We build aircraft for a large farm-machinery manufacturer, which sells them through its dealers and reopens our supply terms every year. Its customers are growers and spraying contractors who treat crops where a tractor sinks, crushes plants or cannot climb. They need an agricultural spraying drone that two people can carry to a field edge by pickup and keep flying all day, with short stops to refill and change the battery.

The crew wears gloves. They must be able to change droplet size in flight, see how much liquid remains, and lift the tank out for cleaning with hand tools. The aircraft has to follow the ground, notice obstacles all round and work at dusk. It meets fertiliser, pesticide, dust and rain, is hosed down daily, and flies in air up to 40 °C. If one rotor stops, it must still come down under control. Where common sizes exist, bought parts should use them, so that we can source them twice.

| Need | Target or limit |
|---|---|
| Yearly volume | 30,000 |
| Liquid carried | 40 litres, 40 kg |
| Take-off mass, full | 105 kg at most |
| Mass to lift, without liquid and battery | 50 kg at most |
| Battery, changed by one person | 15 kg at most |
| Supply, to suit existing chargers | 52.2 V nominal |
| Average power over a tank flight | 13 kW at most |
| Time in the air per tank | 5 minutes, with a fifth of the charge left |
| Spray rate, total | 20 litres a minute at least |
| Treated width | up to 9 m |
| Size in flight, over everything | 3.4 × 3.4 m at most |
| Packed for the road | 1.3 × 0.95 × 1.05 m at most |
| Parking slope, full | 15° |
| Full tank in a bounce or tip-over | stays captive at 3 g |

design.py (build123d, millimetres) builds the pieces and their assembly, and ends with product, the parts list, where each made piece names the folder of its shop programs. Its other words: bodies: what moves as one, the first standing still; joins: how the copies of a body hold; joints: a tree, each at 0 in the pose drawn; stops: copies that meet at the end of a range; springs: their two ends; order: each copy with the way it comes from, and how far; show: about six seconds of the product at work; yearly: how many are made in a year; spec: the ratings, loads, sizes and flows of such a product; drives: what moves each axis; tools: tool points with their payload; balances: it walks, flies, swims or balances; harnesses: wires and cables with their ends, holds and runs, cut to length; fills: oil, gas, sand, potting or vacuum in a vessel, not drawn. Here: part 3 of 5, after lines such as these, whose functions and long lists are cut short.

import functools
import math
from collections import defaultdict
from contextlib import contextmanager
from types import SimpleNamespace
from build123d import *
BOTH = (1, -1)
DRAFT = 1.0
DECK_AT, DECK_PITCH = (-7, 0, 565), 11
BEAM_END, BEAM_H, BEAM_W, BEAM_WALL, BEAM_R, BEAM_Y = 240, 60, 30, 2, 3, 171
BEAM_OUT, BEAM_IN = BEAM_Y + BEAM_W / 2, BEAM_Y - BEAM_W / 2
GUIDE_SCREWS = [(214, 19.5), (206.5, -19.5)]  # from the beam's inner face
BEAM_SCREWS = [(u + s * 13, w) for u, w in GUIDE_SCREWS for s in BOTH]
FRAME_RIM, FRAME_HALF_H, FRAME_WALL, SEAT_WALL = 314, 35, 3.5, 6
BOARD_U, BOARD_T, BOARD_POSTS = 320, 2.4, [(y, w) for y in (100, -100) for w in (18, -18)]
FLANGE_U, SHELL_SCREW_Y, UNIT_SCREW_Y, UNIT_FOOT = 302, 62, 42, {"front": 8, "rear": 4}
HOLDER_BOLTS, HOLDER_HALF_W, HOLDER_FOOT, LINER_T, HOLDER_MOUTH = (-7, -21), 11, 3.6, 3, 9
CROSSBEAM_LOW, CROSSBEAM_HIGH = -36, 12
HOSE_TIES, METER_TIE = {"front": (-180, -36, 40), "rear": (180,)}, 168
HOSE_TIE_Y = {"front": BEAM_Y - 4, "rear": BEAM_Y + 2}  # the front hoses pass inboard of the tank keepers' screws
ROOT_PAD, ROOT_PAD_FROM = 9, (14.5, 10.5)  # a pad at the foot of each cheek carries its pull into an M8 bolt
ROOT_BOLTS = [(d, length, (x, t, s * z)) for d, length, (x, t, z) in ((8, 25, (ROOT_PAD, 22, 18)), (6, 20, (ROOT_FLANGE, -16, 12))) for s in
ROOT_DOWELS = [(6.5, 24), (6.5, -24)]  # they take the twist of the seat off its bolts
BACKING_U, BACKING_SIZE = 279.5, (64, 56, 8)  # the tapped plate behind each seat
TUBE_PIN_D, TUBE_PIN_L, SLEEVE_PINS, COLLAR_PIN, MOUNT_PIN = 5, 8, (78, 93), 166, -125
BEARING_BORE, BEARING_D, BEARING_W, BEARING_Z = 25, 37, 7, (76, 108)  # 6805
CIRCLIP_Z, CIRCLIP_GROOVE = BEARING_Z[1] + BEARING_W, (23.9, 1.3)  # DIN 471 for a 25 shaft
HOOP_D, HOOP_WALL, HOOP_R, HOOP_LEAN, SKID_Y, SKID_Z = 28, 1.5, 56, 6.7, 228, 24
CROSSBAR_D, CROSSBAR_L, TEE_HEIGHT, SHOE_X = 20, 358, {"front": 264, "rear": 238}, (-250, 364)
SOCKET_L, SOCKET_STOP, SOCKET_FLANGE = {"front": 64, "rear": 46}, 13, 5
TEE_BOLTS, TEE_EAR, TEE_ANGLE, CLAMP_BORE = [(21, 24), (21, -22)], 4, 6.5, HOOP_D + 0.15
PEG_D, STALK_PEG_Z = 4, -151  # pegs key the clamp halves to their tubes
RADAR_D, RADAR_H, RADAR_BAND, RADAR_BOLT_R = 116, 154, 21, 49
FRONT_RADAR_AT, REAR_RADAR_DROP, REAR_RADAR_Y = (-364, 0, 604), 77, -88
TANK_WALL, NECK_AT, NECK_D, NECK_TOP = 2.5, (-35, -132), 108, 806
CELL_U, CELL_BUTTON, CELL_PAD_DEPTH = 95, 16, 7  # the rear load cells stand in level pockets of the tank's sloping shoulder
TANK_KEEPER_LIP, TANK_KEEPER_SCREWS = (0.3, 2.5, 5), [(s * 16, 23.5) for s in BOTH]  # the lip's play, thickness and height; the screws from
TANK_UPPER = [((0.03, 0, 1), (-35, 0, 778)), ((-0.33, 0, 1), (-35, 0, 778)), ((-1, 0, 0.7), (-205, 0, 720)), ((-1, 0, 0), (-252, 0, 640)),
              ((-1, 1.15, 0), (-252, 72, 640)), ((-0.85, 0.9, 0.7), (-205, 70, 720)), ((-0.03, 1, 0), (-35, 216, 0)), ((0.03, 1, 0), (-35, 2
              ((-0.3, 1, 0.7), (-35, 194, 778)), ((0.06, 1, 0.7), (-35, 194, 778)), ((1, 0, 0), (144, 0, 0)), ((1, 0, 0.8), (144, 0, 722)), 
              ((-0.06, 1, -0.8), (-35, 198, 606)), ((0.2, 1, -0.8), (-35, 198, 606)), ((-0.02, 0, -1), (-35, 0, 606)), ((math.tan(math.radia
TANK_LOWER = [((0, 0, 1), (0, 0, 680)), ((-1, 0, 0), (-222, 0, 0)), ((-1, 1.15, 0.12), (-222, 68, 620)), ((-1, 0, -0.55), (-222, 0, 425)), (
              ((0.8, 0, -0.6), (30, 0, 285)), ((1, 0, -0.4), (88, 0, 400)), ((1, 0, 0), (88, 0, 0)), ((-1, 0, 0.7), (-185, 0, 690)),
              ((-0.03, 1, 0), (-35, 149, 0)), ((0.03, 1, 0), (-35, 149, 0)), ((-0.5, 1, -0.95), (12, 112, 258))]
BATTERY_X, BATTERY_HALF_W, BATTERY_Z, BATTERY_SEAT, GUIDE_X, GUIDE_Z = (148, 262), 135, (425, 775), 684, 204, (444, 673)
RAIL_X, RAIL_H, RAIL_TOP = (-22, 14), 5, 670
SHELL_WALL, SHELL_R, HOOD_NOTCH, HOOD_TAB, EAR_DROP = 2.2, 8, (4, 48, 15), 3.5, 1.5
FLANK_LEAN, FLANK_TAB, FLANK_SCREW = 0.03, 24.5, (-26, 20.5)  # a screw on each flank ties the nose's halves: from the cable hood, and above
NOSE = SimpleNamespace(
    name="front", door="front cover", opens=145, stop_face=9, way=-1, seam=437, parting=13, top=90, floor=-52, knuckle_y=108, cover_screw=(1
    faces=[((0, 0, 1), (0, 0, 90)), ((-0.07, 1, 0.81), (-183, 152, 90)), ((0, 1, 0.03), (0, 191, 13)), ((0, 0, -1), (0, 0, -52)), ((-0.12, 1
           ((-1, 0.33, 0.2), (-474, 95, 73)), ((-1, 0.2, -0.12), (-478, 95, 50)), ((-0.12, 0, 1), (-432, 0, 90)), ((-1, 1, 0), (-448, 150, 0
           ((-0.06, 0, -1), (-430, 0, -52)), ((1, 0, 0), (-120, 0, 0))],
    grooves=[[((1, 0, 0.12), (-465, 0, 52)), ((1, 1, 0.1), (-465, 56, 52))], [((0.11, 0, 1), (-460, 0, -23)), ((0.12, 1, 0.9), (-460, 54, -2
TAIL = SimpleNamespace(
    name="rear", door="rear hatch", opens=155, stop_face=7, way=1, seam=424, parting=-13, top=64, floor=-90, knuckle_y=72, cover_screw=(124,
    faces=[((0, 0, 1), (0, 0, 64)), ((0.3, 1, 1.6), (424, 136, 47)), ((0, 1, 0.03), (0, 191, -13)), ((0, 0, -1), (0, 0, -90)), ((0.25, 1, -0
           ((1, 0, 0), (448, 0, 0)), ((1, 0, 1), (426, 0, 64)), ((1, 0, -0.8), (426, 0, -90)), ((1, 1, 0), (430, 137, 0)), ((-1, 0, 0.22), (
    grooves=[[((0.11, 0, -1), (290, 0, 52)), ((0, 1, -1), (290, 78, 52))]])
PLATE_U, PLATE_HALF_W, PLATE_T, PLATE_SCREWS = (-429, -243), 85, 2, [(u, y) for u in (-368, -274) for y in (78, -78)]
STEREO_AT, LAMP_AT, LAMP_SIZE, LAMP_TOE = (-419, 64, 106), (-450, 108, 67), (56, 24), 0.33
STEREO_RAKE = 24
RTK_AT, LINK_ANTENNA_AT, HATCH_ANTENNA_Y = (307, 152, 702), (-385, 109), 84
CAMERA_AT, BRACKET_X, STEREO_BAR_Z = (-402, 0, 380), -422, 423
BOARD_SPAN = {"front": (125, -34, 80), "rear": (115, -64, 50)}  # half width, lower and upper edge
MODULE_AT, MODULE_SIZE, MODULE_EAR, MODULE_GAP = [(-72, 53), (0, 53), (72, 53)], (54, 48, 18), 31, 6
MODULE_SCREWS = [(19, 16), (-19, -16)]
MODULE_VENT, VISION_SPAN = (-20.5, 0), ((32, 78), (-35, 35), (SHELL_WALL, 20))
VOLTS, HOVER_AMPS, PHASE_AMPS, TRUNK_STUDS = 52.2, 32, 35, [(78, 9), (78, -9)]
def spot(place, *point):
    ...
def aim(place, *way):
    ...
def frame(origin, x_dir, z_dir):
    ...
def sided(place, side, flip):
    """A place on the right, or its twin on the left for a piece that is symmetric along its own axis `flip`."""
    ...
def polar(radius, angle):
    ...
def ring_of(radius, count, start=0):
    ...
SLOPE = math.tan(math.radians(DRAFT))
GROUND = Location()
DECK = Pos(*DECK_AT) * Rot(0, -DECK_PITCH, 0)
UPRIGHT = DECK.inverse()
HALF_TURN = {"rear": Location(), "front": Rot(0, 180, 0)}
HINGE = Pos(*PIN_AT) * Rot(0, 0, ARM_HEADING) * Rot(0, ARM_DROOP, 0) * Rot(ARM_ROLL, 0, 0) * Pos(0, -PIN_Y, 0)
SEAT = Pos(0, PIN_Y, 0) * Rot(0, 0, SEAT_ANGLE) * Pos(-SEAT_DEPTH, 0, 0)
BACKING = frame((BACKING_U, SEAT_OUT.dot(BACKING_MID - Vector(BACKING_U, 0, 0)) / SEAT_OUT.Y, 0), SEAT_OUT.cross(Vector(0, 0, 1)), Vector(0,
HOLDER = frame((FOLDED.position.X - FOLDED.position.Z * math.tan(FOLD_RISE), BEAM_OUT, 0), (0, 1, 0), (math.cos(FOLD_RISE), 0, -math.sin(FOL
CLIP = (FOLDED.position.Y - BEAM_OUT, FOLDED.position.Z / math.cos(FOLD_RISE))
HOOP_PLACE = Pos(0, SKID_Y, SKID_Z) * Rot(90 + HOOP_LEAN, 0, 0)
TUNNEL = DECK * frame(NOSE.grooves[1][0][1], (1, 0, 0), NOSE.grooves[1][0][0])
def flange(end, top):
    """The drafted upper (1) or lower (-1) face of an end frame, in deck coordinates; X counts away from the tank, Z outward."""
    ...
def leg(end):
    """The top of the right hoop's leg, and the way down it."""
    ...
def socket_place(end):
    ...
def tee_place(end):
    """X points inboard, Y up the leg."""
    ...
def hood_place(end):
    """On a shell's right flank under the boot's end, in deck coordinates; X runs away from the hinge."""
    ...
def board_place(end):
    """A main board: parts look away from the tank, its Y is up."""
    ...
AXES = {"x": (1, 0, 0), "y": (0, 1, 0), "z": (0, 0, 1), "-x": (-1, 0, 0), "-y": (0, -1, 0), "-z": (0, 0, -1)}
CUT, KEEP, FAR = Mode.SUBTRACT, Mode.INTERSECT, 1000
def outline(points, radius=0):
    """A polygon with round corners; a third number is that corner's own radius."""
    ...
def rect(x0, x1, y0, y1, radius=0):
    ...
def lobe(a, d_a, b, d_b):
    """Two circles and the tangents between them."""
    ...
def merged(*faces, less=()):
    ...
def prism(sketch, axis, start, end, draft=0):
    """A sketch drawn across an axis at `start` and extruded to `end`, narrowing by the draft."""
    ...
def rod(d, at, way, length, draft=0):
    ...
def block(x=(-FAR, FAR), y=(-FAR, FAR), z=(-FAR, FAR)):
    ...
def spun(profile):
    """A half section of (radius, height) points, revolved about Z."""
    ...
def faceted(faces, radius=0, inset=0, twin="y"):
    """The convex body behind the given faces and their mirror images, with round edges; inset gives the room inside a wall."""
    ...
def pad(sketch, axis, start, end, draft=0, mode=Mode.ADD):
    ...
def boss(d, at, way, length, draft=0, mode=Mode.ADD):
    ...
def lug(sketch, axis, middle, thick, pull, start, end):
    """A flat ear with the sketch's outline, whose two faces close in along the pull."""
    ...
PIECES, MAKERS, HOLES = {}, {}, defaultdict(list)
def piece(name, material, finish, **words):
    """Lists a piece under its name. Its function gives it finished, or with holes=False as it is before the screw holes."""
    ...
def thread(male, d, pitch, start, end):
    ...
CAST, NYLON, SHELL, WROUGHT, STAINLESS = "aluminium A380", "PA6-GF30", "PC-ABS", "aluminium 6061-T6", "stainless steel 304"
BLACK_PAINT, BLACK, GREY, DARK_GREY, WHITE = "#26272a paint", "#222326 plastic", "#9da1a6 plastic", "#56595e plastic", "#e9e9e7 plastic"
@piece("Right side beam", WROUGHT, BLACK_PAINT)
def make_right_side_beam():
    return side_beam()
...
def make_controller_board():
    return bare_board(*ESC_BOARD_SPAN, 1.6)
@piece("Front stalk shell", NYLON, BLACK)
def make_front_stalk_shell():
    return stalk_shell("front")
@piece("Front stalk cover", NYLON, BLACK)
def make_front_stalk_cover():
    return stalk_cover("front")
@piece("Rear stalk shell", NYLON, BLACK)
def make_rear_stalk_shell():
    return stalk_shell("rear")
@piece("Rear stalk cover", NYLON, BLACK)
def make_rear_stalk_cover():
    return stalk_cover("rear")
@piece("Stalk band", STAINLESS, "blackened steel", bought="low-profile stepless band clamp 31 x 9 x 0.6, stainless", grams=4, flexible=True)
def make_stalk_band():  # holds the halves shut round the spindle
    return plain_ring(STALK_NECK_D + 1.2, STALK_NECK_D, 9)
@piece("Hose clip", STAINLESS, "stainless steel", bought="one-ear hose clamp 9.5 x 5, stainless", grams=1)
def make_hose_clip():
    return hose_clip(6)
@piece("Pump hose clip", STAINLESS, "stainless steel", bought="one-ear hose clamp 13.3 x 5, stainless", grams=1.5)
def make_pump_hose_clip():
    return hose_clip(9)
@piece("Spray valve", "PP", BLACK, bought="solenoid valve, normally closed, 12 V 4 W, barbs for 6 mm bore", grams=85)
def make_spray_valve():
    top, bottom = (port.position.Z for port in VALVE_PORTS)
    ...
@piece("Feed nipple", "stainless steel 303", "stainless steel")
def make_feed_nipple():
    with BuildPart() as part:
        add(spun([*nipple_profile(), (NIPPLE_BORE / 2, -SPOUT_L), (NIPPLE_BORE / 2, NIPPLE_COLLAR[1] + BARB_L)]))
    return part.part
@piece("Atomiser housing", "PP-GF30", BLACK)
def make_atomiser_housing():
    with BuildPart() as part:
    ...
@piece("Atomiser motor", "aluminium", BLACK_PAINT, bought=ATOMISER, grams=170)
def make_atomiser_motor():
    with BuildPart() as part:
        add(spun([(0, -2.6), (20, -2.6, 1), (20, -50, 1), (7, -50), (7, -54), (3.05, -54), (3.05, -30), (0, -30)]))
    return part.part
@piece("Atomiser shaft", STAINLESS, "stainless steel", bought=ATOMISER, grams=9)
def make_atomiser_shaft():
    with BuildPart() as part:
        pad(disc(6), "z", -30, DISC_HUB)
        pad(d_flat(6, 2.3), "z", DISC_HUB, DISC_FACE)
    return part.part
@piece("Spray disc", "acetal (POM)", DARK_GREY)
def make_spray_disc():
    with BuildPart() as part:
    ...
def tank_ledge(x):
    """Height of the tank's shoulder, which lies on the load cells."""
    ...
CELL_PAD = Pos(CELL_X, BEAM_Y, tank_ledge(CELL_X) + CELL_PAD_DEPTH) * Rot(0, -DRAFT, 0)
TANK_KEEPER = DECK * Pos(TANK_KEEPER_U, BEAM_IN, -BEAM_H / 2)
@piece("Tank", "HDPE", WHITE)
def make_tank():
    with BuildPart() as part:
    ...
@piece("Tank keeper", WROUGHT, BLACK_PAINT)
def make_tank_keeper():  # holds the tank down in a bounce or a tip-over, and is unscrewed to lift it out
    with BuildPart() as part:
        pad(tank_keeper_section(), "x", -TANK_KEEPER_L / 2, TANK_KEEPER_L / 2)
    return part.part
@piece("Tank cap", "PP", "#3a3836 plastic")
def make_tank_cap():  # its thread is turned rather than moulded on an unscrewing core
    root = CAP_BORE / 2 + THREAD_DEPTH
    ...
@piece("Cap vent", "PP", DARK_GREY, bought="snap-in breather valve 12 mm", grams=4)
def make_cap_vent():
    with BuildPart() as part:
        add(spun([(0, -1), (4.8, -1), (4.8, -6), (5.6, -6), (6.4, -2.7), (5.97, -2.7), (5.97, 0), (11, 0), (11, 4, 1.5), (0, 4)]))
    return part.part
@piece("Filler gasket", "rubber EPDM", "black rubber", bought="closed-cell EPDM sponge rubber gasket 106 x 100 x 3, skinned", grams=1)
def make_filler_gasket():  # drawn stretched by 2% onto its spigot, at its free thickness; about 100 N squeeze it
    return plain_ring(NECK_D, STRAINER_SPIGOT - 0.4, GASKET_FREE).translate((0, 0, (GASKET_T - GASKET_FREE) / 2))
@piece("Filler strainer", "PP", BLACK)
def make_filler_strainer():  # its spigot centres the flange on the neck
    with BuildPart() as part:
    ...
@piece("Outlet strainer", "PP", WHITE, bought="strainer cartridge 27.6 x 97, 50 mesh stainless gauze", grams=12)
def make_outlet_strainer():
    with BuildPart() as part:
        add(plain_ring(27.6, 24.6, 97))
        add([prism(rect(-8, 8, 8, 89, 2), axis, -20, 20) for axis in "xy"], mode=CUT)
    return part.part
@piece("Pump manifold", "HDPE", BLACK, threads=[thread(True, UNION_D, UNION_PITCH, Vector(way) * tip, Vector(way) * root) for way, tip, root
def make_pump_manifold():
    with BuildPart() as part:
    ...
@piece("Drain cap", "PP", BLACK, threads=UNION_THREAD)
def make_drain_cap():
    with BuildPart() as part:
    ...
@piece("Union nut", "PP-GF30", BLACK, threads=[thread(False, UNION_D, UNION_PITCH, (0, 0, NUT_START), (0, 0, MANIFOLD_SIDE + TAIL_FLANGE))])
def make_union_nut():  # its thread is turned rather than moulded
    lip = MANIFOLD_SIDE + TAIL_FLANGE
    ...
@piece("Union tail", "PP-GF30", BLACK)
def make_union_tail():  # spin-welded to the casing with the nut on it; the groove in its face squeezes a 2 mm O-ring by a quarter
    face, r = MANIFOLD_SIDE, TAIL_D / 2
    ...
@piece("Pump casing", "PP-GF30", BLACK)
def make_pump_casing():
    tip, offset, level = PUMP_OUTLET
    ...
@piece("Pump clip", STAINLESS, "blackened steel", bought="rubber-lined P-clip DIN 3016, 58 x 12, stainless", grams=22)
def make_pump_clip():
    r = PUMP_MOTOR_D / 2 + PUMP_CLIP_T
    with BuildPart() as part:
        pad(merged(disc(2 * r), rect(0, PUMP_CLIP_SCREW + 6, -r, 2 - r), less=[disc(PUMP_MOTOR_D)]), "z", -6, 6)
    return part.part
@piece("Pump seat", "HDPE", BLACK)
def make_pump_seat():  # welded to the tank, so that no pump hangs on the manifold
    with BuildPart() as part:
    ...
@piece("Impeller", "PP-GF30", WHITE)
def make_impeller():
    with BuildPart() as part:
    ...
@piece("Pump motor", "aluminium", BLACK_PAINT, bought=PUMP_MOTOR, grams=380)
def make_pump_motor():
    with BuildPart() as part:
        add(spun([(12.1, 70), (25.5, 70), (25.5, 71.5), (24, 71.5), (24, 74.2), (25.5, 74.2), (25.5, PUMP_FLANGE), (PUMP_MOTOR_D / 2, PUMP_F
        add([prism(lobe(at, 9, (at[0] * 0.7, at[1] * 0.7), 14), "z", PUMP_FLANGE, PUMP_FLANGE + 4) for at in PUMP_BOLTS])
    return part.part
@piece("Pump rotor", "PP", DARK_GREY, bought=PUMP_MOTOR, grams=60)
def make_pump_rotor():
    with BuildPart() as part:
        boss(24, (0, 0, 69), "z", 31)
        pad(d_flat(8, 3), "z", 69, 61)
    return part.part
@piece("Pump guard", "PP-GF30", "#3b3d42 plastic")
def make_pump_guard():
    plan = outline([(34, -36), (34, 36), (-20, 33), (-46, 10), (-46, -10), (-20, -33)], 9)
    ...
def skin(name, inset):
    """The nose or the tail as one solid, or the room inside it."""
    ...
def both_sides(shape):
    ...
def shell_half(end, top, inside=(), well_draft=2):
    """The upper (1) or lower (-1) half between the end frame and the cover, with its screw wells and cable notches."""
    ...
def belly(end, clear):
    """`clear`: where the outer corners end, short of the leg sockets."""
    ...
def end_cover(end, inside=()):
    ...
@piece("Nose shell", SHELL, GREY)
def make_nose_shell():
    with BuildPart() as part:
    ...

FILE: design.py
@piece("Nose belly", SHELL, GREY)
def make_nose_belly():
    inner = -SHELL_WALL - 0.1
    tab = outline([(-30, -1), (0, -1), (0, inner), (FLANK_TAB, inner - FLANK_LEAN * FLANK_TAB), (FLANK_TAB, -5.9), (-30, -6.7)])
    with BuildPart() as part:
        add(belly(NOSE, FRAME_RIM + 6))
        add(both_sides(lug(tab, "x", FLANK_SCREW[0], 9, "y", -30, FLANK_TAB).moved(hood_place(NOSE)) & skin(NOSE.name, SHELL_WALL / 2)))
    return part.part


def lamp_outline(side, grow=0):
    (_, y, w), (length, height) = LAMP_AT, LAMP_SIZE
    return rect(side * y - length / 2 - grow, side * y + length / 2 + grow, w - height / 2 - grow, w + height / 2 + grow, height / 2 + grow - 1)


@piece("Front cover", SHELL, GREY)
def make_front_cover():
    floor = LAMP_AT[0]
    with BuildPart() as part:
        add(end_cover(NOSE, [prism(lamp_outline(s, 3), "x", floor - 40, floor + SHELL_WALL, DRAFT) for s in BOTH]))
        add([prism(lamp_outline(s, 1), "x", floor - 40, floor, DRAFT) for s in BOTH], mode=CUT)
    return part.part


def radar_plate_body(inset):
    u, y, w = STEREO_AT
    plinth = spun([(0, -inset), (60.5 - inset, -inset, 3 - inset), (64 - inset, -12, 12 + inset), (76 - inset, -32), (0, -32)]).moved(UPRIGHT * Pos(*FRONT_RADAR_AT))
    hump = prism(lobe((0, 0), 24 - 2 * inset, (0, -40), 32 - 2 * inset), "x", inset, 60, 4)
    hump = hump.fillet(3 - inset, hump.faces().sort_by(Axis.X)[0].edges()).moved(Pos(u, 0, w) * Rot(0, STEREO_RAKE, 0))
    return plinth.fuse(*[hump.moved(Pos(0, s * y, 0)) for s in BOTH])


@piece("Radar plate", SHELL, GREY)
def make_radar_plate():
    with BuildPart() as part:
        pad(rect(*PLATE_U, -PLATE_HALF_W, PLATE_HALF_W, 8), "z", NOSE.top, NOSE.top + PLATE_T, 15)
        add(radar_plate_body(0))
        add(block(z=(-FAR, NOSE.top)), mode=CUT)
        top = part.faces().filter_by(Plane.XY).filter_by_position(Axis.Z, NOSE.top + 1, NOSE.top + PLATE_T + 1)[0]
        fillet(top.inner_wires()[0].edges(), 2)
        add(radar_plate_body(SHELL_WALL), mode=CUT)
    return part.part


def antenna_collars(inset):
    x, y, z = RTK_AT
    collar = spun([(0, -inset), (25 - inset, -inset, 3 - inset), (25.8 - inset, -44 - inset), (0, -44 - inset)])
    return [collar.moved(UPRIGHT * Pos(x, s * y, z)) for s in BOTH]


@piece("Tail shell", SHELL, GREY)
def make_tail_shell():
    y, w = TAIL.cover_screw
    lugs = [lug(outline([(TAIL.seam - 6, w - 4.5), (TAIL.seam + 3, w - 4.5), (TAIL.seam + 3, 70), (TAIL.seam - 6, 70)]), "y", s * y, 7.6, "z", 70, 0) for s in BOTH]
    with BuildPart() as part:
        add(shell_half(TAIL, 1, lugs, DECK_PITCH + 3))
        add([collar.cut(skin("rear", SHELL_WALL / 2)) for collar in antenna_collars(0)])
        add(antenna_collars(SHELL_WALL), mode=CUT)
        add(block(x=(0, FRAME_RIM + 1), z=(-FAR, FRAME_HALF_H + 1)).cut(*[rod(18, (FLANGE_U, s * SHELL_SCREW_Y, 30), "z", 10) for s in BOTH]), mode=CUT)
        add([prism(opening, "z", 640, 720).moved(UPRIGHT) for opening in (rect(250, 291, -35, 35, 3), rect(280, 304, -15, 15, 1))], mode=CUT)
    return part.part


@piece("Tail belly", SHELL, GREY)
def make_tail_belly():
    return belly(TAIL, FRAME_RIM + 20)


HATCH_POSTS, HATCH_POST_U = (10, -50), 437


@piece("Rear hatch", SHELL, GREY)
def make_rear_hatch():
    ribs = [prism(rect(y - 0.7, y + 0.7, -100, 100), "x", 447, 441, DRAFT) for y in (-54, -18, 18, 54)] + [prism(rect(-150, 150, -20.7, -19.3), "x", 447, 442, DRAFT)]
    return end_cover(TAIL, ribs + [rod(6.6, (HATCH_POST_U, s * HATCH_ANTENNA_Y, w), "x", 10, -DRAFT) for s in BOTH for w in HATCH_POSTS])


def hood_body(end, inset):
    return faceted([((-1, 0, 0.03), (-6, 0, 0)), ((0, 1, 0.08), (0, 22, 0)), ((0.1, 0, 1), (-6, 0, end.hood_h)), ((0.55, 0, 1), (56, 0, 10)), ((1, 0, 0.1), (56, 0, 0))], 6, inset)


def hood_mouth(end):
    return prism(outline([(-16.5, -1), (16.5, -1), (15.5, end.hood_h - 3, 11), (-15.5, end.hood_h - 3, 11)]), "x", -10, 0)


def hood(end):
    with BuildPart() as part:
        add(hood_body(end, 0))
        pad(rect(50, 66, -17, 17, 3), "z", 0, HOOD_TAB, DRAFT)
        add(hood_body(end, 2), mode=CUT)
        add(block(z=(-FAR, 0)), mode=CUT)
        add(hood_mouth(end), mode=CUT)
    return part.part


@piece("Front cable hood", SHELL, DARK_GREY)
def make_front_cable_hood():
    return hood(NOSE)


@piece("Rear cable hood", SHELL, DARK_GREY)
def make_rear_cable_hood():
    return hood(TAIL)


def camera_bracket_section():
    """An angle whose upper leg lies in the tunnel under the nose."""
    start, along, up = TUNNEL.position, aim(TUNNEL, 1, 0, 0), aim(TUNNEL, 0, 0, 1)
    roof = lambda x, drop=0: (x, start.Z + (x - start.X) * along.Z / along.X - drop / up.Z)
    return outline([(BRACKET_X, 400), (BRACKET_X + 3, 400), (*roof(BRACKET_X + 3, 3), 2), roof(BRACKET_X + 58, 3), roof(BRACKET_X + 58), roof(BRACKET_X)], 0.5)


BRACKET_HALF_W = 48


@piece("Camera bracket", "aluminium 6063-T6", BLACK_PAINT)
def make_camera_bracket():
    with BuildPart() as part:
        pad(camera_bracket_section(), "y", -BRACKET_HALF_W, BRACKET_HALF_W)
    return part.part


# ---------------------------------------------------------------- boards and modules

def main_board(end):
    half, low, high = BOARD_SPAN[end]
    return bare_board(-half, half, low, high, BOARD_T)


@piece("Power board", "FR4", "black")
def make_power_board():
    return main_board("rear")


@piece("Distribution board", "FR4", "black")
def make_distribution_board():
    return main_board("front")


@piece("Avionics board", "FR4", "green")
def make_avionics_board():
    return bare_board(*MODULE_BOARD_SPAN, 1.6)


@piece("Radio board", "FR4", "green")
def make_radio_board():
    return bare_board(*MODULE_BOARD_SPAN, 1.6)


@piece("Spray board", "FR4", "green")
def make_spray_board():
    return bare_board(*MODULE_BOARD_SPAN, 1.6)


@piece("Module case", CAST, BLACK_PAINT)
def make_module_case():  # its rim is sealed to the coated board with a bead of silicone
    x, y, depth = MODULE_SIZE[0] / 2, MODULE_SIZE[1] / 2, MODULE_SIZE[2] - 4
    with BuildPart() as part:
        pad(rect(-x, x, -y, y, 3), "z", 0, depth, 2)
        pad(rect(-MODULE_EAR - 4, MODULE_EAR + 4, -4.5, 4.5, 3), "z", 0, 5, 2)
        pad(rect(2 - x, x - 2, 2 - y, y - 2, 1.2), "z", 0, depth - 2, 2, CUT)
        add([rod(7, (*at, depth - 1), "-z", depth - MODULE_GAP - 2.6, 2) for at in MODULE_SCREWS])
        add([prism(rect(k - 1, k + 1, 3 - y, y - 3), "z", depth, depth + 4, 3) for k in range(-12, 13, 6)])
    return part.part


# ---------------------------------------------------------------- bought units

@piece("Vent membrane", "PET", WHITE, bought="self-adhesive vent 9 mm, microporous membrane on a polyester carrier", grams=0.1)
def make_vent_membrane():  # lets the barometer feel the outside air
    with BuildPart() as part:
        boss(9, (0, 0, 0), "z", 0.4)
    return part.part


@piece("Vision unit", "aluminium", BLACK_PAINT, grams=95,
       bought="vision computer with 2.4 and 5.8 GHz video and control link: four synchronised USB camera ports, four antenna ports, serial port, wide input, 52 V 12 W")
def make_vision_unit():
    (_, back), _, (_, top) = VISION_SPAN
    with BuildPart() as part:
        add(block(*VISION_SPAN))
        fillet(part.edges().filter_by(Axis.Z), 3)
        add([block((back - 12, back), (y - 1, y + 1), (top - 4, top)) for y in range(-12, 21, 4)], mode=CUT)
    return part.part


BATTERY = "lithium flight battery 14S 52.2 V 30 Ah with protection, thermistor, 400 A fuse, main switch, CAN data contacts and latch"
CONTACT_X, CONTACT_PINS, CONTACT_PIN_L = 279, 30.5, 22
STAPLE_X, STAPLE_BAR, LATCH_HOOK = 300, BATTERY_SEAT + 7, 2


@piece("Battery", "lithium cells", "#3c3e42 plastic", bought=BATTERY, grams=12095)
def make_battery():
    (front, back), (low, high) = BATTERY_X, BATTERY_Z
    with BuildPart() as part:
        pad(rect(front, back, -BATTERY_HALF_W, BATTERY_HALF_W, 12), "z", low, high)
        chamfer(part.edges().group_by(Axis.Z)[-1] + part.edges().group_by(Axis.Z)[0], 6)
        pad(outline([(back - 5, BATTERY_SEAT), (back + 34, BATTERY_SEAT), (back + 34, 730, 6), (back - 5, 762)]), "y", -60, 60)
        add(block((CONTACT_X - 7, CONTACT_X + 7), (-24.5, 24.5), (BATTERY_SEAT, BATTERY_SEAT + 14)), mode=CUT)
        funnel = spun([(0, 0), (4.5, 0), (2.6, 3), (2.6, CONTACT_PIN_L + 1), (0, CONTACT_PIN_L + 1)])
        add([funnel.moved(Pos(CONTACT_X, s * CONTACT_PINS, BATTERY_SEAT)) for s in BOTH], mode=CUT)
        flare = outline([(GUIDE_X + x + k * 5, low) for x, k in zip(RAIL_X, (-1, 1))] + [(GUIDE_X + x, low + 20) for x in RAIL_X[::-1]])
        add([prism(flare, "y", s * (BATTERY_HALF_W - RAIL_H), s * BATTERY_HALF_W) for s in BOTH], mode=CUT)
        pad(merged(rect(-75, 75, high - 12, high + 36, 12), less=[rect(-60, 60, high - 20, high + 23, 6)]), "x", GUIDE_X - 12, GUIDE_X + 12)
        add([block((x - 3, x + 3), (-105, 105), (z, z + 10)) for x in BATTERY_X for z in range(low + 25, low + 150, 22)], mode=CUT)
        add([block((GUIDE_X + RAIL_X[0] - 0.3, GUIDE_X + RAIL_X[1] + 0.3), (s * (BATTERY_HALF_W - RAIL_H), s * FAR), (low, RAIL_TOP)) for s in BOTH], mode=CUT)
        boss(16, (back - 22, 95, high), "z", 2)
    return part.part


@piece("Battery latch", "spring steel", "stainless steel", bought=BATTERY, grams=5, flexible=True)
def make_battery_latch():  # its ramp snaps under the connector's staple, and a thumb frees it
    back, leaf, top = BATTERY_X[1] + 34, STAPLE_X - 0.1, BATTERY_SEAT + 42
    with BuildPart() as part:
        pad(outline([(back, top), (back, top - 8), (leaf - 0.8, top - 14), (leaf - 0.8, BATTERY_SEAT + 1), (leaf, BATTERY_SEAT + 1), (leaf, top - 13.8), (back + 0.8, top - 7.8), (back + 0.8, top)]), "y", -8, 8)
        pad(outline([(leaf - 0.8, BATTERY_SEAT + 1), (leaf, BATTERY_SEAT + 1), (leaf + LATCH_HOOK, STAPLE_BAR - 0.1), (leaf + LATCH_HOOK - 0.8, STAPLE_BAR - 0.1)]), "y", -8, 8)
    return part.part

BATTERY_POSTS, BUSH_FLANGE, TERMINAL_HOLE = [(17, 42), (-17, 42), (32, 42), (-32, 42)], 1.5, 9.6


@piece("Battery connector", "PBT-GF30", "#8a6a2c plastic", grams=190,
       bought="floating blade battery connector 60 V 400 A with guide pins, latch staple, four M5 copper posts and a data lead")
def make_battery_connector():
    seat = DECK * flange("rear", 1)
    with BuildPart() as part:
        pad(rect(CONTACT_X - 11, CONTACT_X + 11, -34, 34, 3), "z", 640, BATTERY_SEAT)
        add(block(z=(-FAR, 0)).moved(seat), mode=CUT)
        add(prism(rect(FLANGE_U - 7, FLANGE_U + 7, -48, 48, 3), "z", 0, UNIT_FOOT["rear"]).moved(seat))
        add([rod(13, (307, y, w), "x", BOARD_U - BUSH_FLANGE - 307).moved(DECK) for y, w in BATTERY_POSTS])
        blade = outline([(CONTACT_X - 6, BATTERY_SEAT), (CONTACT_X + 6, BATTERY_SEAT), (CONTACT_X + 6, BATTERY_SEAT + 13, 3), (CONTACT_X - 6, BATTERY_SEAT + 13, 3)])
        add([prism(blade, "y", 5 * k - 23.3, 5 * k - 21.7) for k in range(10)])
        pin = spun([(0, 0), (2.5, 0), (2.5, CONTACT_PIN_L - 4), (1, CONTACT_PIN_L), (0, CONTACT_PIN_L)])
        add([pin.moved(Pos(CONTACT_X, s * CONTACT_PINS, BATTERY_SEAT)) for s in BOTH])
        add(block((CONTACT_X, STAPLE_X + 3), (-14, 14), (BATTERY_SEAT - 6, BATTERY_SEAT)))
        pad(merged(rect(-13, 13, BATTERY_SEAT - 5, STAPLE_BAR + 3, 3), less=[rect(-10, 10, BATTERY_SEAT - 1, STAPLE_BAR)]), "x", STAPLE_X, STAPLE_X + 2)
    return part.part


@piece("Terminal bush", "copper", "zinc steel", bought="solder-in terminal bush for M5, tinned copper, 200 A", grams=3)
def make_terminal_bush():  # longer than the board is thick, so that its screw clamps only metal
    r = TERMINAL_HOLE / 2 - 0.05
    with BuildPart() as part:
        add(spun([(2.65, -BUSH_FLANGE), (6.5, -BUSH_FLANGE), (6.5, 0), (r, 0), (r, BOARD_T + 0.6), (2.65, BOARD_T + 0.6)]))
    return part.part


LUG_SEAT, LUG_T = 4.7, 1


@piece("Terminal stud", "brass", "zinc steel", bought="solder-in power terminal with M5 stud, tinned brass, 180 A", grams=9, threads=[thread(True, 5, 0.8, (0, 0, LUG_SEAT + 9), (0, 0, LUG_SEAT))])
def make_terminal_stud():
    r = TERMINAL_HOLE / 2 - 0.05
    with BuildPart() as part:
        add(spun([(0, -BOARD_T - 1), (r, -BOARD_T - 1), (r, 0), (6, 0), (6, LUG_SEAT), (2.5, LUG_SEAT), (2.5, LUG_SEAT + 8.5), (2, LUG_SEAT + 9), (0, LUG_SEAT + 9)]))
    return part.part


@piece("Front load cell", "aluminium", "aluminium", bought="cantilever load cell 50 kg with load post and end stop", grams=130)
def make_front_load_cell():
    seat, x = DECK * flange("front", 1), -233
    with BuildPart() as part:
        boss(12, (x, 0, 540), "z", 100)
        pad(rect(x - 7, x + 7, -45, 45, 3), "z", tank_ledge(x) - 5, tank_ledge(x) + 5)
        add(block(z=(-FAR, 3)).moved(seat), mode=CUT)
        add(block(z=(0, FAR)).moved(frame((x, 0, tank_ledge(x)), (1, 0, 0), -Vector(TANK_UPPER[-2][0]))), mode=CUT)
        add(prism(rect(FLANGE_U - 10, FLANGE_U + 8, -48, 48, 3), "z", 0, UNIT_FOOT["front"]).moved(seat))
        add(block((216, FLANGE_U + 8), (-12, 12), (0, 16)).moved(seat) & block(x=(-FAR, x + 7)))
        add(block((x, TANK_LOWER[1][1][0] - 0.5), (-12, 12), (tank_ledge(x) - 18, tank_ledge(x) - 4)))  # keeps the tank from moving forward
    return part.part


CELL_SCREWS, METER_PORT_Z = (-34, -22), 12


@piece("Rear load cell", "aluminium", BLACK_PAINT, bought="beam load cell 50 kg with load button", grams=70)
def make_rear_load_cell():
    button = spun([(0, 0), (CELL_BUTTON / 2, 0, 2), (CELL_BUTTON / 2, -30), (0, -30)]).moved((DECK * Pos(CELL_U, BEAM_Y, BEAM_H / 2)).inverse() * CELL_PAD)
    with BuildPart() as part:
        pad(outline([(-40, 0), (-10, 0), (-10, 2), (14, 2), (14, 13), (-15, 13), (-15, 4), (-40, 4)]), "y", -10, 10)
        add(button & block(z=(12, FAR)))
        boss(6, (-3, -10, 7.5), "y", 20, mode=CUT)
    return part.part


@piece("Rivet nut", "steel", "zinc steel", bought="flush knurled rivet nut M4", grams=1, threads=[thread(False, 4, 0.7, (0, 0, 0), (0, 0, -7))])
def make_rivet_nut():
    with BuildPart() as part:
        add(spun([(2, 0), (3.01, 0), (3.01, -6.5), (2.6, -7), (2, -7)]))
    return part.part


@piece("Beam spacer", "aluminium", "aluminium", bought="spacer sleeve 10 x 5.5 x 28, aluminium", grams=4)
def make_beam_spacer():  # goes in through the outer wall, and takes the pull of a screw through the box section
    return plain_ring(10, 5.5, BEAM_W - BEAM_WALL)


TIE_MOUNT_H = 5


@piece("Tie mount", "PA6", BLACK, bought="self-adhesive cable tie mount 16 x 8", grams=0.5)
def make_tie_mount():
    with BuildPart() as part:
        pad(rect(-8, 8, -4, 4, 1), "z", 0, TIE_MOUNT_H, 8)
        add(block(x=(-3, 3), z=(1.2, TIE_MOUNT_H - 1.5)), mode=CUT)
    return part.part


@piece("Grommet", "rubber EPDM", "black rubber", bought="rubber grommet, 12 bore for a 16 hole", grams=1)
def make_grommet():
    with BuildPart() as part:
        add(spun([(6, -1.5), (10, -1.5, 0.7), (10, 0), (8, 0), (8, SHELL_WALL), (8.8, SHELL_WALL), (7.5, SHELL_WALL + 2), (6, SHELL_WALL + 2)]))
    return part.part


@piece("Flow meter", "PP", BLACK, bought="two-channel electromagnetic flow meter 0-12 L/min with push-in fittings for 8 and 12 mm tube, sensor and pump sockets, 52 V", grams=330)
def make_flow_meter():
    with BuildPart() as part:
        pad(rect(-70, 70, -52, -3, 5), "z", -4, 2 * METER_PORT_Z + 4)
        pad(rect(-84, 84, -14, 14, 3), "y", 0, -4)
        ports = [(8, frame((s * 70, y, METER_PORT_Z), (0, 1, 0), (s, 0, 0)), 14) for s in BOTH for y in (-28, -42)] + [(12, frame((s * 58, -52, METER_PORT_Z), (1, 0, 0), (0, -1, 0)), 12) for s in BOTH]
        for tube, place, length in ports:  # body and release collar
            r = tube / 2 + 2.5
            add(spun([(0, -3), (r, -3), (r, length - 3), (r - 1.5, length - 3), (r - 1.5, length - 1.5), (r, length - 1.5), (r, length), (0, length)]).moved(place))
    return part.part


@piece("Level sensor", "rubber FKM", "black rubber", bought="liquid level sensor in a barbed FKM rubber sealing sleeve for a 16 hole", grams=25)
def make_level_sensor():
    with BuildPart() as part:
        add(spun([(0, -20), (6.5, -20), (7.5, -8), (8.7, -TANK_WALL - 0.1), (8, -TANK_WALL - 0.1), (8, 0), (14, 0), (14, 8, 2), (0, 8)]))
    return part.part


FRONT_RADAR, REAR_RADAR = "phased-array radar, 360 degrees, 12 V 18 W", "phased-array terrain radar, 12 V 18 W"


def radar_dome():
    with BuildPart() as part:
        add(spun([(0, RADAR_BAND), (RADAR_D / 2, RADAR_BAND), (RADAR_D / 2 - 2.5, RADAR_H, 6), (0, RADAR_H)]))
    return part.part


@piece("Front radar base", "aluminium", "#3b3d42 paint", bought=FRONT_RADAR, grams=300)
def make_front_radar_base():
    with BuildPart() as part:
        boss(RADAR_D, (0, 0, 0), "z", RADAR_BAND)
    return part.part


@piece("Front radar dome", "PC", GREY, bought=FRONT_RADAR, grams=380)
def make_front_radar_dome():
    return radar_dome()


@piece("Rear radar base", "aluminium", BLACK_PAINT, bought=REAR_RADAR, grams=330)
def make_rear_radar_base():
    with BuildPart() as part:
        add(spun([(0, RADAR_BAND), (RADAR_D / 2, RADAR_BAND), (RADAR_D / 2, 0), (38, 0), (38, -24, 3), (12, -24), (12, -34), (0, -34)]))
        add([plain_ring(RADAR_D + 2, RADAR_D - 3, 1.5).moved(Pos(0, 0, z)) for z in (8, 15)], mode=CUT)
        add([prism(rect(16, 33, -3, 3, 1), "z", -24, -20).rotate(Axis.Z, 30 * k) for k in range(12)], mode=CUT)
    return part.part


@piece("Rear radar dome", "PC", "#84878c plastic", bought=REAR_RADAR, grams=380)
def make_rear_radar_dome():
    return radar_dome()


@piece("Stereo camera", "PA6", BLACK, bought="snap-in stereo camera head 14 mm with two spring catches, USB and shutter trigger", grams=12)
def make_stereo_camera():
    with BuildPart() as part:
        add(spun([(0, -8), (6.5, -8), (6.95, -7), (6.95, 0), (8, 0), (8, 2), (5, 2), (4, 1), (0, 1.8)]))
        add([prism(outline([(s * 6, -6.5), (s * 6.7, -6.5), (s * 7.4, -SHELL_WALL - 0.1), (s * 6, -SHELL_WALL - 0.1)]), "y", -1.5, 1.5) for s in BOTH])
    return part.part


@piece("Stereo bar", "aluminium", DARK_GREY, bought="stereo camera bar, 128 mm base, USB and shutter trigger", grams=70)
def make_stereo_bar():
    with BuildPart() as part:
        pad(outline([(-74, -10, 7), (74, -10, 7), (74, 7, 7), (45, 11), (-45, 11), (-74, 7, 7)]), "x", 0, -14)
        add([rod(13, (-14, s * STEREO_AT[1], -1), "-x", 3, 15) for s in BOTH])
    return part.part


GIMBAL = "gimbal servo motor with USB pilot camera and angle sensor, 12 V"


@piece("Camera yoke", "aluminium", DARK_GREY, bought=GIMBAL, grams=70)
def make_camera_yoke():
    with BuildPart() as part:
        add(block((BRACKET_X + 3 - CAMERA_AT[0], 14), (-24, 40), (26, 34)))
        pad(lobe((0, 0), 34, (0, 20), 26), "y", 19, 40)
        pad(lobe((0, 0), 20, (0, 20), 26), "y", -24, -19)
        boss(8.1, (0, -22, 0), "y", 50, mode=CUT)
    return part.part


@piece("Pilot camera", "aluminium", BLACK, bought=GIMBAL, grams=50)
def make_pilot_camera():
    with BuildPart() as part:
        boss(34, (0, -18.5, 0), "y", 37)
        fillet(part.edges().filter_by(GeomType.CIRCLE), 5)
        boss(8, (0, -22, 0), "y", 50)
        boss(26, (0, 0, 0), "-x", 21)
        boss(17, (-21, 0, 0), "x", 2, 30, CUT)
    return part.part


@piece("Twin lamp", "PC", "#4a4c50 plastic", bought="twin LED spot lamp 12 V 10 W", grams=45)
def make_twin_lamp():
    length, height = LAMP_SIZE
    face = frame((0, 0, 21), (1, 0, 0), (LAMP_TOE, 0, 1))
    with BuildPart() as part:
        pad(rect(-length / 2, length / 2, -height / 2, height / 2, height / 2 - 1), "z", 0, 40)
        add(block(z=(0, FAR)).moved(face), mode=CUT)
        add([rod(18, (s * 15, 0, 0), "-z", 3).moved(face) for s in BOTH], mode=CUT)
    return part.part


@piece("Lamp lens", "PC", "chrome", bought="twin LED spot lamp 12 V 10 W", grams=1)
def make_lamp_lens():
    with BuildPart() as part:
        add(spun([(0, -3), (9, -3), (9, 0.5), (7.5, 0.5), (4, -1), (2, 0.5), (0, 0.8)]))
    return part.part


@piece("Positioning antenna", "ASA", GREY, bought="helical RTK antenna with M12 stud", grams=45, threads=[thread(True, 12, 1.75, (0, 0, 0), (0, 0, -11))])
def make_positioning_antenna():
    with BuildPart() as part:
        add(spun([(0, -11), (6, -11), (6, 0), (21, 0), (19.5, 37, 4), (0, 37)]))
    return part.part


@piece("Link antenna", "TPE", BLACK, bought="2.4 and 5.8 GHz rod antenna with M8 stud", grams=16, threads=[thread(True, 8, 1.25, (0, 0, 0), (0, 0, -9))])
def make_link_antenna():
    with BuildPart() as part:
        add(spun([(0, -9), (4, -9), (4, 0), (7, 0), (7, 10), (5.5, 14), (5, 98, 4), (0, 98)]))
    return part.part


@piece("Hatch antenna", "ABS", BLACK, bought="2.4 and 5.8 GHz dipole antenna with two eyes", grams=10)
def make_hatch_antenna():
    with BuildPart() as part:
        pad(rect(-5, 5, -35, 35, 3), "z", 0, 2)
        pad(rect(-5, 5, -24, 24, 2), "z", 2, 8)
    return part.part


@piece("Bearing inner ring", "steel", "steel", bought="BEARING 6805")
def make_bearing_inner_ring():
    return plain_ring(28.8, BEARING_BORE, BEARING_W)


@piece("Bearing outer ring", "steel", "steel", bought="BEARING 6805")
def make_bearing_outer_ring():
    return plain_ring(BEARING_D, 28.9, BEARING_W)


@piece("Bearing spacer", "steel", "steel", bought="ground spacer sleeve 28.5 x 25.2 x 25", grams=27)
def make_bearing_spacer():  # as long as the bell's shoulder, so that the balls carry no fitting load
    return plain_ring(28.5, BEARING_BORE + 0.2, BEARING_Z[1] - BEARING_Z[0] - BEARING_W)


@piece("Circlip", "spring steel", "blackened steel", bought="circlip DIN 471 25 x 1.2", grams=2, flexible=True)
def make_circlip():
    with BuildPart() as part:
        add(plain_ring(28.6, CIRCLIP_GROOVE[0], 1.2))
        add(block((0, 20), (-1.5, 1.5)), mode=CUT)
    return part.part


PITCH = {2.5: 0.45, 3: 0.5, 4: 0.7, 5: 0.8, 6: 1, 8: 1.25, 12: 1.75}
ACROSS_FLATS = {3: 5.5, 4: 7, 5: 8, 6: 10, 8: 13, 12: 18}
CAP_HEAD = {2.5: 4.5, 3: 5.5, 4: 7, 5: 8.5, 6: 10, 8: 13}
NUT_HEIGHT = {"ISO10511": {3: (2.4, 3.9), 4: (3.2, 5), 5: (4.7, 6.2), 6: (5.2, 7), 8: (6.8, 9.2)}, "ISO4032": {5: (4.7, 4.7)}, "ISO4035": {6: (3, 3), 8: (4, 4), 12: (6, 6)}}


def standard_sizes(kind):
    family, size = kind.split()
    return family, *map(float, size.lstrip("M").split("x"))


def make_standard(kind):
    """A screw, nut, insert, dowel or O-ring, by its standard's name."""
    family, d, *rest = standard_sizes(kind)
    hexagon = lambda flats: outline(ring_of(flats / math.sqrt(3), 6))
    with BuildPart() as part:
        if family == "ORING":
            Torus((d + rest[0]) / 2, rest[0] / 2)
        elif family == "INSERT":
            add(spun([(d / 2, 0), (d / 2 + 0.5, 0), (d / 2 + 0.5, -rest[0]), (d / 2, -rest[0])]))
        elif family == "ISO2338":
            boss(d, (0, 0, 0), "z", rest[0])
            chamfer(part.edges().filter_by(GeomType.CIRCLE), d / 10)
        elif family in NUT_HEIGHT:
            flats, height = NUT_HEIGHT[family][d]
            pad(hexagon(ACROSS_FLATS[d]), "z", 0, flats)
            boss(0.9 * ACROSS_FLATS[d], (0, 0, 0), "z", height)
            boss(d, (0, 0, 0), "z", height, mode=CUT)
        else:
            length = rest[0]
            tip = (0.1 * d, 0.8 * d) if family == "TAPPING" else (0.38 * d, 0.12 * d)
            add(spun([(0, 0), (d / 2, 0), (d / 2, tip[1] - length), (tip[0], -length), (0, -length)]))
            if family == "ISO4017":
                pad(hexagon(ACROSS_FLATS[d]), "z", 0, 4)
            else:
                head = {"ISO4762": [(CAP_HEAD.get(d, 0) / 2, 0), (CAP_HEAD.get(d, 0) / 2, 0.9 * d), (CAP_HEAD.get(d, 0) * 0.45, d)],
                        "ISO7380": [(0.95 * d, 0), (0.95 * d, 0.08 * d), (0.85 * d, 0.23 * d), (0.42 * d, 0.55 * d)],
                        "TAPPING": [(0.95 * d, 0), (0.95 * d, 0.48 * d), (0.63 * d, 0.83 * d)]}[family]
                head = [(min(r, 7), z) for r, z in head]
                add(spun([(0, 0), *head, (0, head[-1][1])]))
                pad(hexagon(0.62 * d), "z", head[-1][1], 0.45 * head[-1][1], mode=CUT)
    return part.part


# ---------------------------------------------------------------- putting it together

PLACES, BODY_OF, STEPS = {}, {}, [[]]
JOINS, JOINTS, STOPS, DRIVES, SPRINGS = [], [], [], [], []
STANDARD_STOCK = {"ORING": {"material": "rubber FKM", "finish": "black rubber"}, "INSERT": {"finish": "brass"}}
CLEARANCE = {2.5: 2.9, 2.9: 3.2, 3: 3.4, 3.5: 3.9, 4: 4.5, 5: 5.5, 6: 6.6, 8: 9}


def piece_of(copy):
    return copy.rpartition("-")[0]


def numbers(vector):
    return [round(v, 5) for v in vector]


def way_in(place, way, travel):
    if isinstance(way, list):
        return {"path": [numbers(spot(place, *move) - place.position) for move in way]}
    return {"from": numbers(aim(place, *(AXES[way] if isinstance(way, str) else way))), "travel": travel}


def put(name, place, way="z", travel=60, body="frame", together=False, **joins):
    """Places a copy and makes it the next step. `way`: where it comes from, or a list of moves, in its own coordinates; joins: kind=copy."""
    PIECES.setdefault(name, {"bought": name, **STANDARD_STOCK.get(name.split()[0], {"finish": "stainless steel"})})
    copy = f"{name}-{sum(piece_of(c) == name for c in PLACES) + 1}"
    PLACES[copy], BODY_OF[copy] = place, body
    JOINS.extend([copy, other, kind] for kind, others in joins.items() for other in ([others] if isinstance(others, str) else others))
    step = {"put": [copy], **way_in(place, way, travel)}
    last = STEPS[-1][-1] if STEPS[-1] else {}
    if together or (name not in MAKERS and last.get("from") == step.get("from", 0) and piece_of(last["put"][0]) == name):
        last["put"].append(copy)
    else:
        STEPS[-1].append(step)
    return copy


@contextmanager
def group(name, way, travel=0):
    STEPS.append([])
    yield
    steps = STEPS.pop()
    STEPS[-1] += [{"group": name, "steps": steps}, {"put": ["@" + name], **way_in(GROUND, way, travel)}]


def hole(copy, place, at, way, d, depth, pitch=0, ream=False):
    """Gives the copy's piece a hole that starts at `at` and runs along `way`, both in the coordinates of `place`."""
    local = PLACES[copy].inverse() * place
    at, way, name = spot(local, *at), aim(local, *(AXES[way] if isinstance(way, str) else way)), piece_of(copy)
    middle = at + way * depth / 2
    if not any(h.d == d and (h.at + h.way * h.depth / 2 - middle).length < 0.2 for h in HOLES[name]):
        HOLES[name].append(SimpleNamespace(at=at, way=way, d=d, depth=depth, pitch=pitch, ream=ream))
        if pitch:
            PIECES[name].setdefault("threads", []).append(thread(False, d, pitch, numbers(at), numbers(at + way * depth)))


def facing(place, at, way):
    """A place whose +Z looks back along `way`."""
    way = Vector(AXES[way] if isinstance(way, str) else way)
    return place * frame(at, (0, 1, 0) if abs(way.X) > 0.9 else (1, 0, 0), -way)

def screws(kind, place, heads, way, grip, through, into=None, well=0, nuts_from=None, heads_from=None):
    """Screws with their heads at the given points, through `grip` of the copies in `through`, into a copy or else into lock nuts.

    Screws in tapped metal get thread-locking compound. well: how deep heads or nuts lie; nuts_from, heads_from: the move that brings them in from the side.
    """
    family, d, length = standard_sizes(kind)
    body, seats = BODY_OF[into or through[0]], [facing(place, at, way) for at in heads]
    for seat in seats:
        for copy in through:
            hole(copy, seat, (0, 0, 0.3), "-z", CLEARANCE[d], grip + 0.6)
        if into and family == "TAPPING":
            hole(into, seat, (0, 0, 0.3 - grip), "-z", round(0.8 * d, 1), length - grip + 1.3)
        elif into:
            hole(into, seat, (0, 0, 0.3 - grip), "-z", d, length - grip + 0.3 + 2 * PITCH[d], PITCH[d])
    path = lambda start, run, aside: [(0, 0, run), spot(start.inverse(), *(start.position + aside))] if aside else "z"
    copies = [put(kind, seat, path(seat, length + 2, heads_from), length + 2 + well, body) for seat in seats]
    if not into:
        for seat in seats:
            nut, run = seat * Pos(0, 0, -grip) * Rot(180, 0, 0), length - grip + 1 + well
            put(f"ISO10511 M{d:g}", nut, path(nut, run, nuts_from), run, body)
    return copies


def dowel(d, length, place, middle, way, tight, loose=(), name=None):
    """A pin pressed into one copy and free in the others; a plain dowel unless it is named."""
    seat = facing(place, middle, way) * Pos(0, 0, -length / 2)
    hole(tight, seat, (0, 0, -1), "z", d, length + 2, ream=True)
    for copy in loose:
        hole(copy, seat, (0, 0, -1), "z", d + 0.2, length + 2)
    return put(name or f"ISO2338 {d}x{length}", seat, travel=length + 2, body=BODY_OF[tight], press=tight)


def tube_pin(head, tight, tubes):
    """A headed pin through a socket's wall, which sets the tube's angle and keeps it from pulling out."""
    hole(tight, head, (0, 0, 0.5), "-z", TUBE_PIN_D, TUBE_PIN_L + 1)
    for copy in tubes:
        hole(copy, head, (0, 0, 0.5), "-z", TUBE_PIN_D + 0.1, TUBE_PIN_L + 2)
    put("Tube pin", head, travel=TUBE_PIN_L + 2, body=BODY_OF[tight], press=tight)


# Centre frame
SIDE_NAME = {1: "right", -1: "left"}
frames = {"rear": put("End frame", DECK)}
beams = {s: put(f"{SIDE_NAME[s].title()} side beam", DECK * Pos(0, s * BEAM_Y, 0), "-x", 70) for s in BOTH}
for end in ("rear", "front"):
    for s in BOTH:
        for y in HOLDER_BOLTS:
            u, _, w = spot(HALF_TURN[end] * HOLDER, 0, y, 0)
            place = DECK * frame((u, s * (BEAM_IN + BEAM_WALL), w), (1, 0, 0), (0, s, 0))
            hole(beams[s], place, (0, 0, BEAM_W - BEAM_WALL + 0.5), "-z", 10.2, BEAM_WALL + 1)
            put("Beam spacer", place, travel=BEAM_W, glue=beams[s])
frames["front"] = put("End frame", DECK * HALF_TURN["front"], "x", 70)
CROSSBEAM = DECK * HOLDER * Pos(-BEAM_OUT, 0, 0)
crossbeam = put("Crossbeam", CROSSBEAM, "y", 90)
guides, holders, liners, roots = {}, {}, {}, {}
for s in BOTH:
    for end in ("rear", "front"):
        screws("ISO7380 M6x10", DECK * HALF_TURN[end], [(u, s * BEAM_IN, w) for u, w in BEAM_SCREWS], (0, s, 0), BEAM_WALL, [beams[s]], frames[end])
    guides[s] = put(f"{SIDE_NAME[s].title()} battery guide", Pos(GUIDE_X, 0, 0), (0, -s, 0), 30)
    screws("ISO4762 M5x12", DECK, [(u, s * (BEAM_IN - 3), w) for u, w in GUIDE_SCREWS], (0, s, 0), 3 + BEAM_WALL, [guides[s], beams[s]], frames["rear"], well=20)
    for end in ("rear", "front"):
        place = sided(DECK * HALF_TURN[end] * HOLDER, s, "z")
        holders[end, s] = put("Arm holder", place, "x", 20)
        heads = [(HOLDER_FOOT, y, 0) for y in HOLDER_BOLTS]
        if end == "rear":
            screws("ISO4762 M5x45", place, heads, "-x", HOLDER_FOOT + BEAM_W, [holders[end, s], beams[s]], crossbeam)
        else:
            screws("ISO4762 M5x40", place, heads, "-x", HOLDER_FOOT + BEAM_W, [holders[end, s], beams[s]])
        liners[end, s] = put("Holder liner", place * Pos(*CLIP), travel=25, glue=holders[end, s])
        hinge = sided(DECK * HALF_TURN[end] * HINGE, s, "z")
        for t, z in ROOT_DOWELS:
            hole(frames[end], hinge * SEAT, (0.5, t, z), "-x", 8, SEAT_WALL + 1.5, ream=True)
            put("ISO2338 8x12", facing(hinge * SEAT, (-SEAT_WALL, t, z), "-x"), travel=10, press=frames[end])
        roots[end, s] = put("Hinge root", hinge, aim(SEAT, 1, 0, 0), 30)
        for t, z in ROOT_DOWELS:
            hole(roots[end, s], hinge * SEAT, (-0.5, t, z), "x", 8.1, ROOT_PAD, ream=True)
        backing = put("Seat backing plate", sided(DECK * HALF_TURN[end] * BACKING, s, "y"), "x", 75)
        for d, length, at in ROOT_BOLTS:
            head, grip = facing(hinge * SEAT, at, "-x"), at[0] + SEAT_WALL
            for copy in (roots[end, s], frames[end]):
                hole(copy, head, (0, 0, 0.3), "-z", CLEARANCE[d], grip + 0.6)
            hole(backing, head, (0, 0, 0.3 - grip), "-z", d, BACKING_SIZE[2] + 0.6, PITCH[d])
            put(f"ISO4762 M{d}x{length}", head, travel=length + 2)

# Landing gear
hoops, sockets, crossbars = {}, {}, {}
REAR_RADAR_PLACE = frame((tee_place("rear").position.X, REAR_RADAR_Y, tee_place("rear").position.Z - REAR_RADAR_DROP), (-1, 0, 0), (0, 1, 0))
with group("landing gear", aim(DECK, 0, 0, -1), 200):
    for s in BOTH:
        hoops[s] = put("Landing hoop", sided(HOOP_PLACE, s, "z"), (0, 0, -s), 40)
        for end in ("front", "rear"):
            place = sided(tee_place(end), s, "z")
            if s == 1:
                with group(f"{end} crossbar", (0, -1, 0), 30):
                    crossbars[end] = put("Gear crossbar", frame((place.position.X, 0, place.position.Z), Vector(0, 1, 0).cross(aim(place, 0, 0, 1)), aim(place, 0, 0, 1)))
                    if end == "rear":
                        ring = put("Radar ring bracket", REAR_RADAR_PLACE * Rot(0, 180, 0), travel=110, clamp=crossbars[end])
                        hole(ring, REAR_RADAR_PLACE, (0, 0, 0), "-z", 78, 4)
                        rear_radar = put("Rear radar base", REAR_RADAR_PLACE, travel=40)
                        dome = put("Rear radar dome", REAR_RADAR_PLACE, together=True)
                        strap = put("Radar strap bracket", REAR_RADAR_PLACE * Pos(0, 0, RADAR_H), travel=120, clamp=crossbars[end])
                        screws("ISO4762 M4x12", REAR_RADAR_PLACE, [(*p, -4) for p in ring_of(RADAR_BOLT_R, 4, 45)], "z", 4, [ring], rear_radar)
                        screws("ISO4017 M6x12", REAR_RADAR_PLACE, [(0, 0, RADAR_H + 4)], "-z", 4, [strap], dome)
                        for bracket, along in ((ring, (5.5, 16.5)), (strap, (6.5,))):
                            hole(bracket, PLACES[bracket], (0, REAR_RADAR_DROP, -0.5), "z", CROSSBAR_D, 25, ream=True)
                            screws("ISO4762 M3x16", PLACES[bracket], [(5.5, REAR_RADAR_DROP + 18.5, z) for z in along], "-x", 11, [bracket])
            halves = [put("Tee half", place, travel=20), put("Tee counter half", place * Rot(180, 0, 0), travel=20)]
            in_plane = frame(place.position, aim(place, 0, 1, 0), aim(place, 0, 1, 0).cross(aim(PLACES[hoops[s]], 0, 0, 1)))
            hole(hoops[s], in_plane, (0, 0, HOOP_D / 2 + 1), "-z", PEG_D + 1.2, HOOP_D + 2)
            screws("ISO4762 M3x12", place, [(*p, TEE_EAR) for p in TEE_BOLTS], "-z", 2 * TEE_EAR, halves)
            screws("ISO4762 M3x30", place, [(*polar(50, TEE_ANGLE), 12.5)], "-z", 25, halves)
            hole(crossbars[end], PLACES[crossbars[end]], (0, s * 148.7, 12), "-z", 7, 24)
            socket = sockets[end, s] = put(f"{end.title()} {SIDE_NAME[s]} leg socket", sided(socket_place(end), s, "y"), "-z")
            across = sided(frame(spot(socket_place(end), 0, 0, SOCKET_L[end] - 11), leg(end)[1], aim(HOOP_PLACE, 0, 0, -1)), s, "y")
            half = 37.5 / 2 - (SOCKET_L[end] + 5) * SLOPE
            screws("ISO7380 M5x45", across, [(0, 0, half)], "-z", 2 * half, [socket, hoops[s]])
        for x in SHOE_X:
            place = PLACES[hoops[s]] * Pos(x, 0, 0)
            halves = [put("Shoe half", place * Rot(0, turn, 0), travel=20) for turn in (0, 180)]
            hole(hoops[s], place, (0, 0, HOOP_D / 2 + 1), "-z", PEG_D + 0.1, HOOP_D + 2)
            screws("ISO4762 M3x12", place, [(0, y, -s * TEE_EAR) for y in (21, -19.5)], (0, 0, s), 2 * TEE_EAR, halves)
for (end, s), socket in sockets.items():
    for bolt in socket_bolts(end):
        screws("ISO4762 M5x16", sided(socket_place(end) * bolt, s, "y"), [(0, 0, 0)], "-z", SOCKET_FLANGE + FRAME_WALL, [socket, frames[end]],
               nuts_from=aim(DECK * HALF_TURN[end], 1, -0.4 * s, 0) * 70)

# Weighing, metering and boards
units = {"front": put("Front load cell", GROUND), "rear": put("Battery connector", GROUND)}
for end, unit in units.items():
    foot = UNIT_FOOT[end]
    screws(f"ISO4762 M4x{foot + 6}", DECK * flange(end, 1), [(FLANGE_U, s * UNIT_SCREW_Y, foot) for s in BOTH], "-z", foot, [unit], frames[end])
rear_cells = {}
for s in BOTH:
    place = DECK * Pos(CELL_U, s * BEAM_Y, BEAM_H / 2)
    for u in CELL_SCREWS:
        hole(beams[s], place, (u, 0, 0.5), "-z", 6, BEAM_WALL + 1)
        put("Rivet nut", place * Pos(u, 0, 0), travel=12, crimp=beams[s])
    rear_cells[s] = put("Rear load cell", place)
    for u in CELL_SCREWS:
        hole(rear_cells[s], place, (u, 0, 5), "-z", CLEARANCE[4], 6)
        put("ISO4762 M4x12", place * Pos(u, 0, 4), travel=14)
    for at in TANK_KEEPER_SCREWS:
        seat = facing(sided(TANK_KEEPER, s, "x"), (*at, 0), "z")
        hole(beams[s], seat, (0, 0, 0.5), "-z", 6, BEAM_WALL + 1)
        put("Rivet nut", seat, travel=12, crimp=beams[s])
tie_mounts = {(s, u): put("Tie mount", DECK * Pos(u, s * y, -BEAM_H / 2) * Rot(180, 0, 0), travel=10, glue=beams[s])
              for s, u, y in [(s, u, HOSE_TIE_Y[end]) for s in BOTH for end in HOSE_TIES for u in HOSE_TIES[end]] + [(1, METER_TIE, BEAM_Y - 8)]}
METER = CROSSBEAM * Pos(0, CROSSBEAM_LOW, 0)
meter = put("Flow meter", METER, "-y", 20)
screws("ISO4762 M4x14", METER, [(s * 78, -4, -8.5) for s in BOTH], "y", 7, [meter, crossbeam])
boards, module_boards, terminals = {}, [], {}
for end, name in ((TAIL, "Power board"), (NOSE, "Distribution board")):
    place = board_place(end)
    with group(name.lower(), aim(place, 0, 0, 1), 40):
        board = boards[end.name] = put(name, place)
        posts = {(end.name, s, pole): place * Pos(end.way * s * x, y) for s in BOTH for pole, (x, y) in zip(("plus", "minus"), TRUNK_STUDS)}
        for post in posts.values():
            hole(board, post, (0, 0, -0.3), "z", TERMINAL_HOLE, BOARD_T + 0.6)
        terminals.update({key: put("Terminal stud", post * Pos(0, 0, BOARD_T), travel=15, solder=board) for key, post in posts.items()})
        if end is TAIL:
            hole(board, place, (0, BATTERY_POSTS[0][1], -0.3), "z", 11, BOARD_T + 0.6)  # for the battery's data lead
            for at in BATTERY_POSTS:
                hole(board, place, (*at, -0.3), "z", TERMINAL_HOLE, BOARD_T + 0.6)
                put("Terminal bush", place * Pos(*at), "-z", 10, solder=board)
        for at, module in zip(MODULE_AT, ("Radio board", "Avionics board", "Spray board") if end is NOSE else ()):
            seat = place * Pos(*at, BOARD_T)
            with group(module.lower(), aim(place, 0, 0, 1), 20):
                case = put("Module case", seat)
                hole(case, seat, (*MODULE_VENT, MODULE_SIZE[2] - 3.5), "-z", 3, 3)
                put("Vent membrane", seat * Pos(*MODULE_VENT, MODULE_SIZE[2] - 4), travel=10, glue=case)
                module_boards.append(put(module, seat * Pos(0, 0, MODULE_GAP), "-z", 12))
                screws("ISO7380 M3x6", seat, [(*p, MODULE_GAP) for p in MODULE_SCREWS], "z", 1.6, module_boards[-1:], case)
            screws("ISO7380 M3x6", seat, [(s * MODULE_EAR, 0, -BOARD_T) for s in BOTH], "z", BOARD_T, [board], case)
    screws("ISO4762 M4x10", place, [(y, w, BOARD_T) for y, w in BOARD_POSTS], "-z", BOARD_T, [board], frames[end.name])
screws("ISO4762 M5x12", board_place(TAIL), [(y, w, BOARD_T + 0.6) for y, w in BATTERY_POSTS], "-z", BOARD_T + 0.6 + BUSH_FLANGE, [], units["rear"])
for stud in terminals.values():
    put("ISO10511 M5", PLACES[stud] * Pos(0, 0, LUG_SEAT + LUG_T), travel=10)

ROTOR_SPEED = 12000  # the speed controllers' cap of 2,000 rpm, which keeps hot blades from fluttering
BLADE_FOLD = {"upper": (121.5, -120.5), "lower": (126.5, -125)}  # toward the leading and the trailing edge
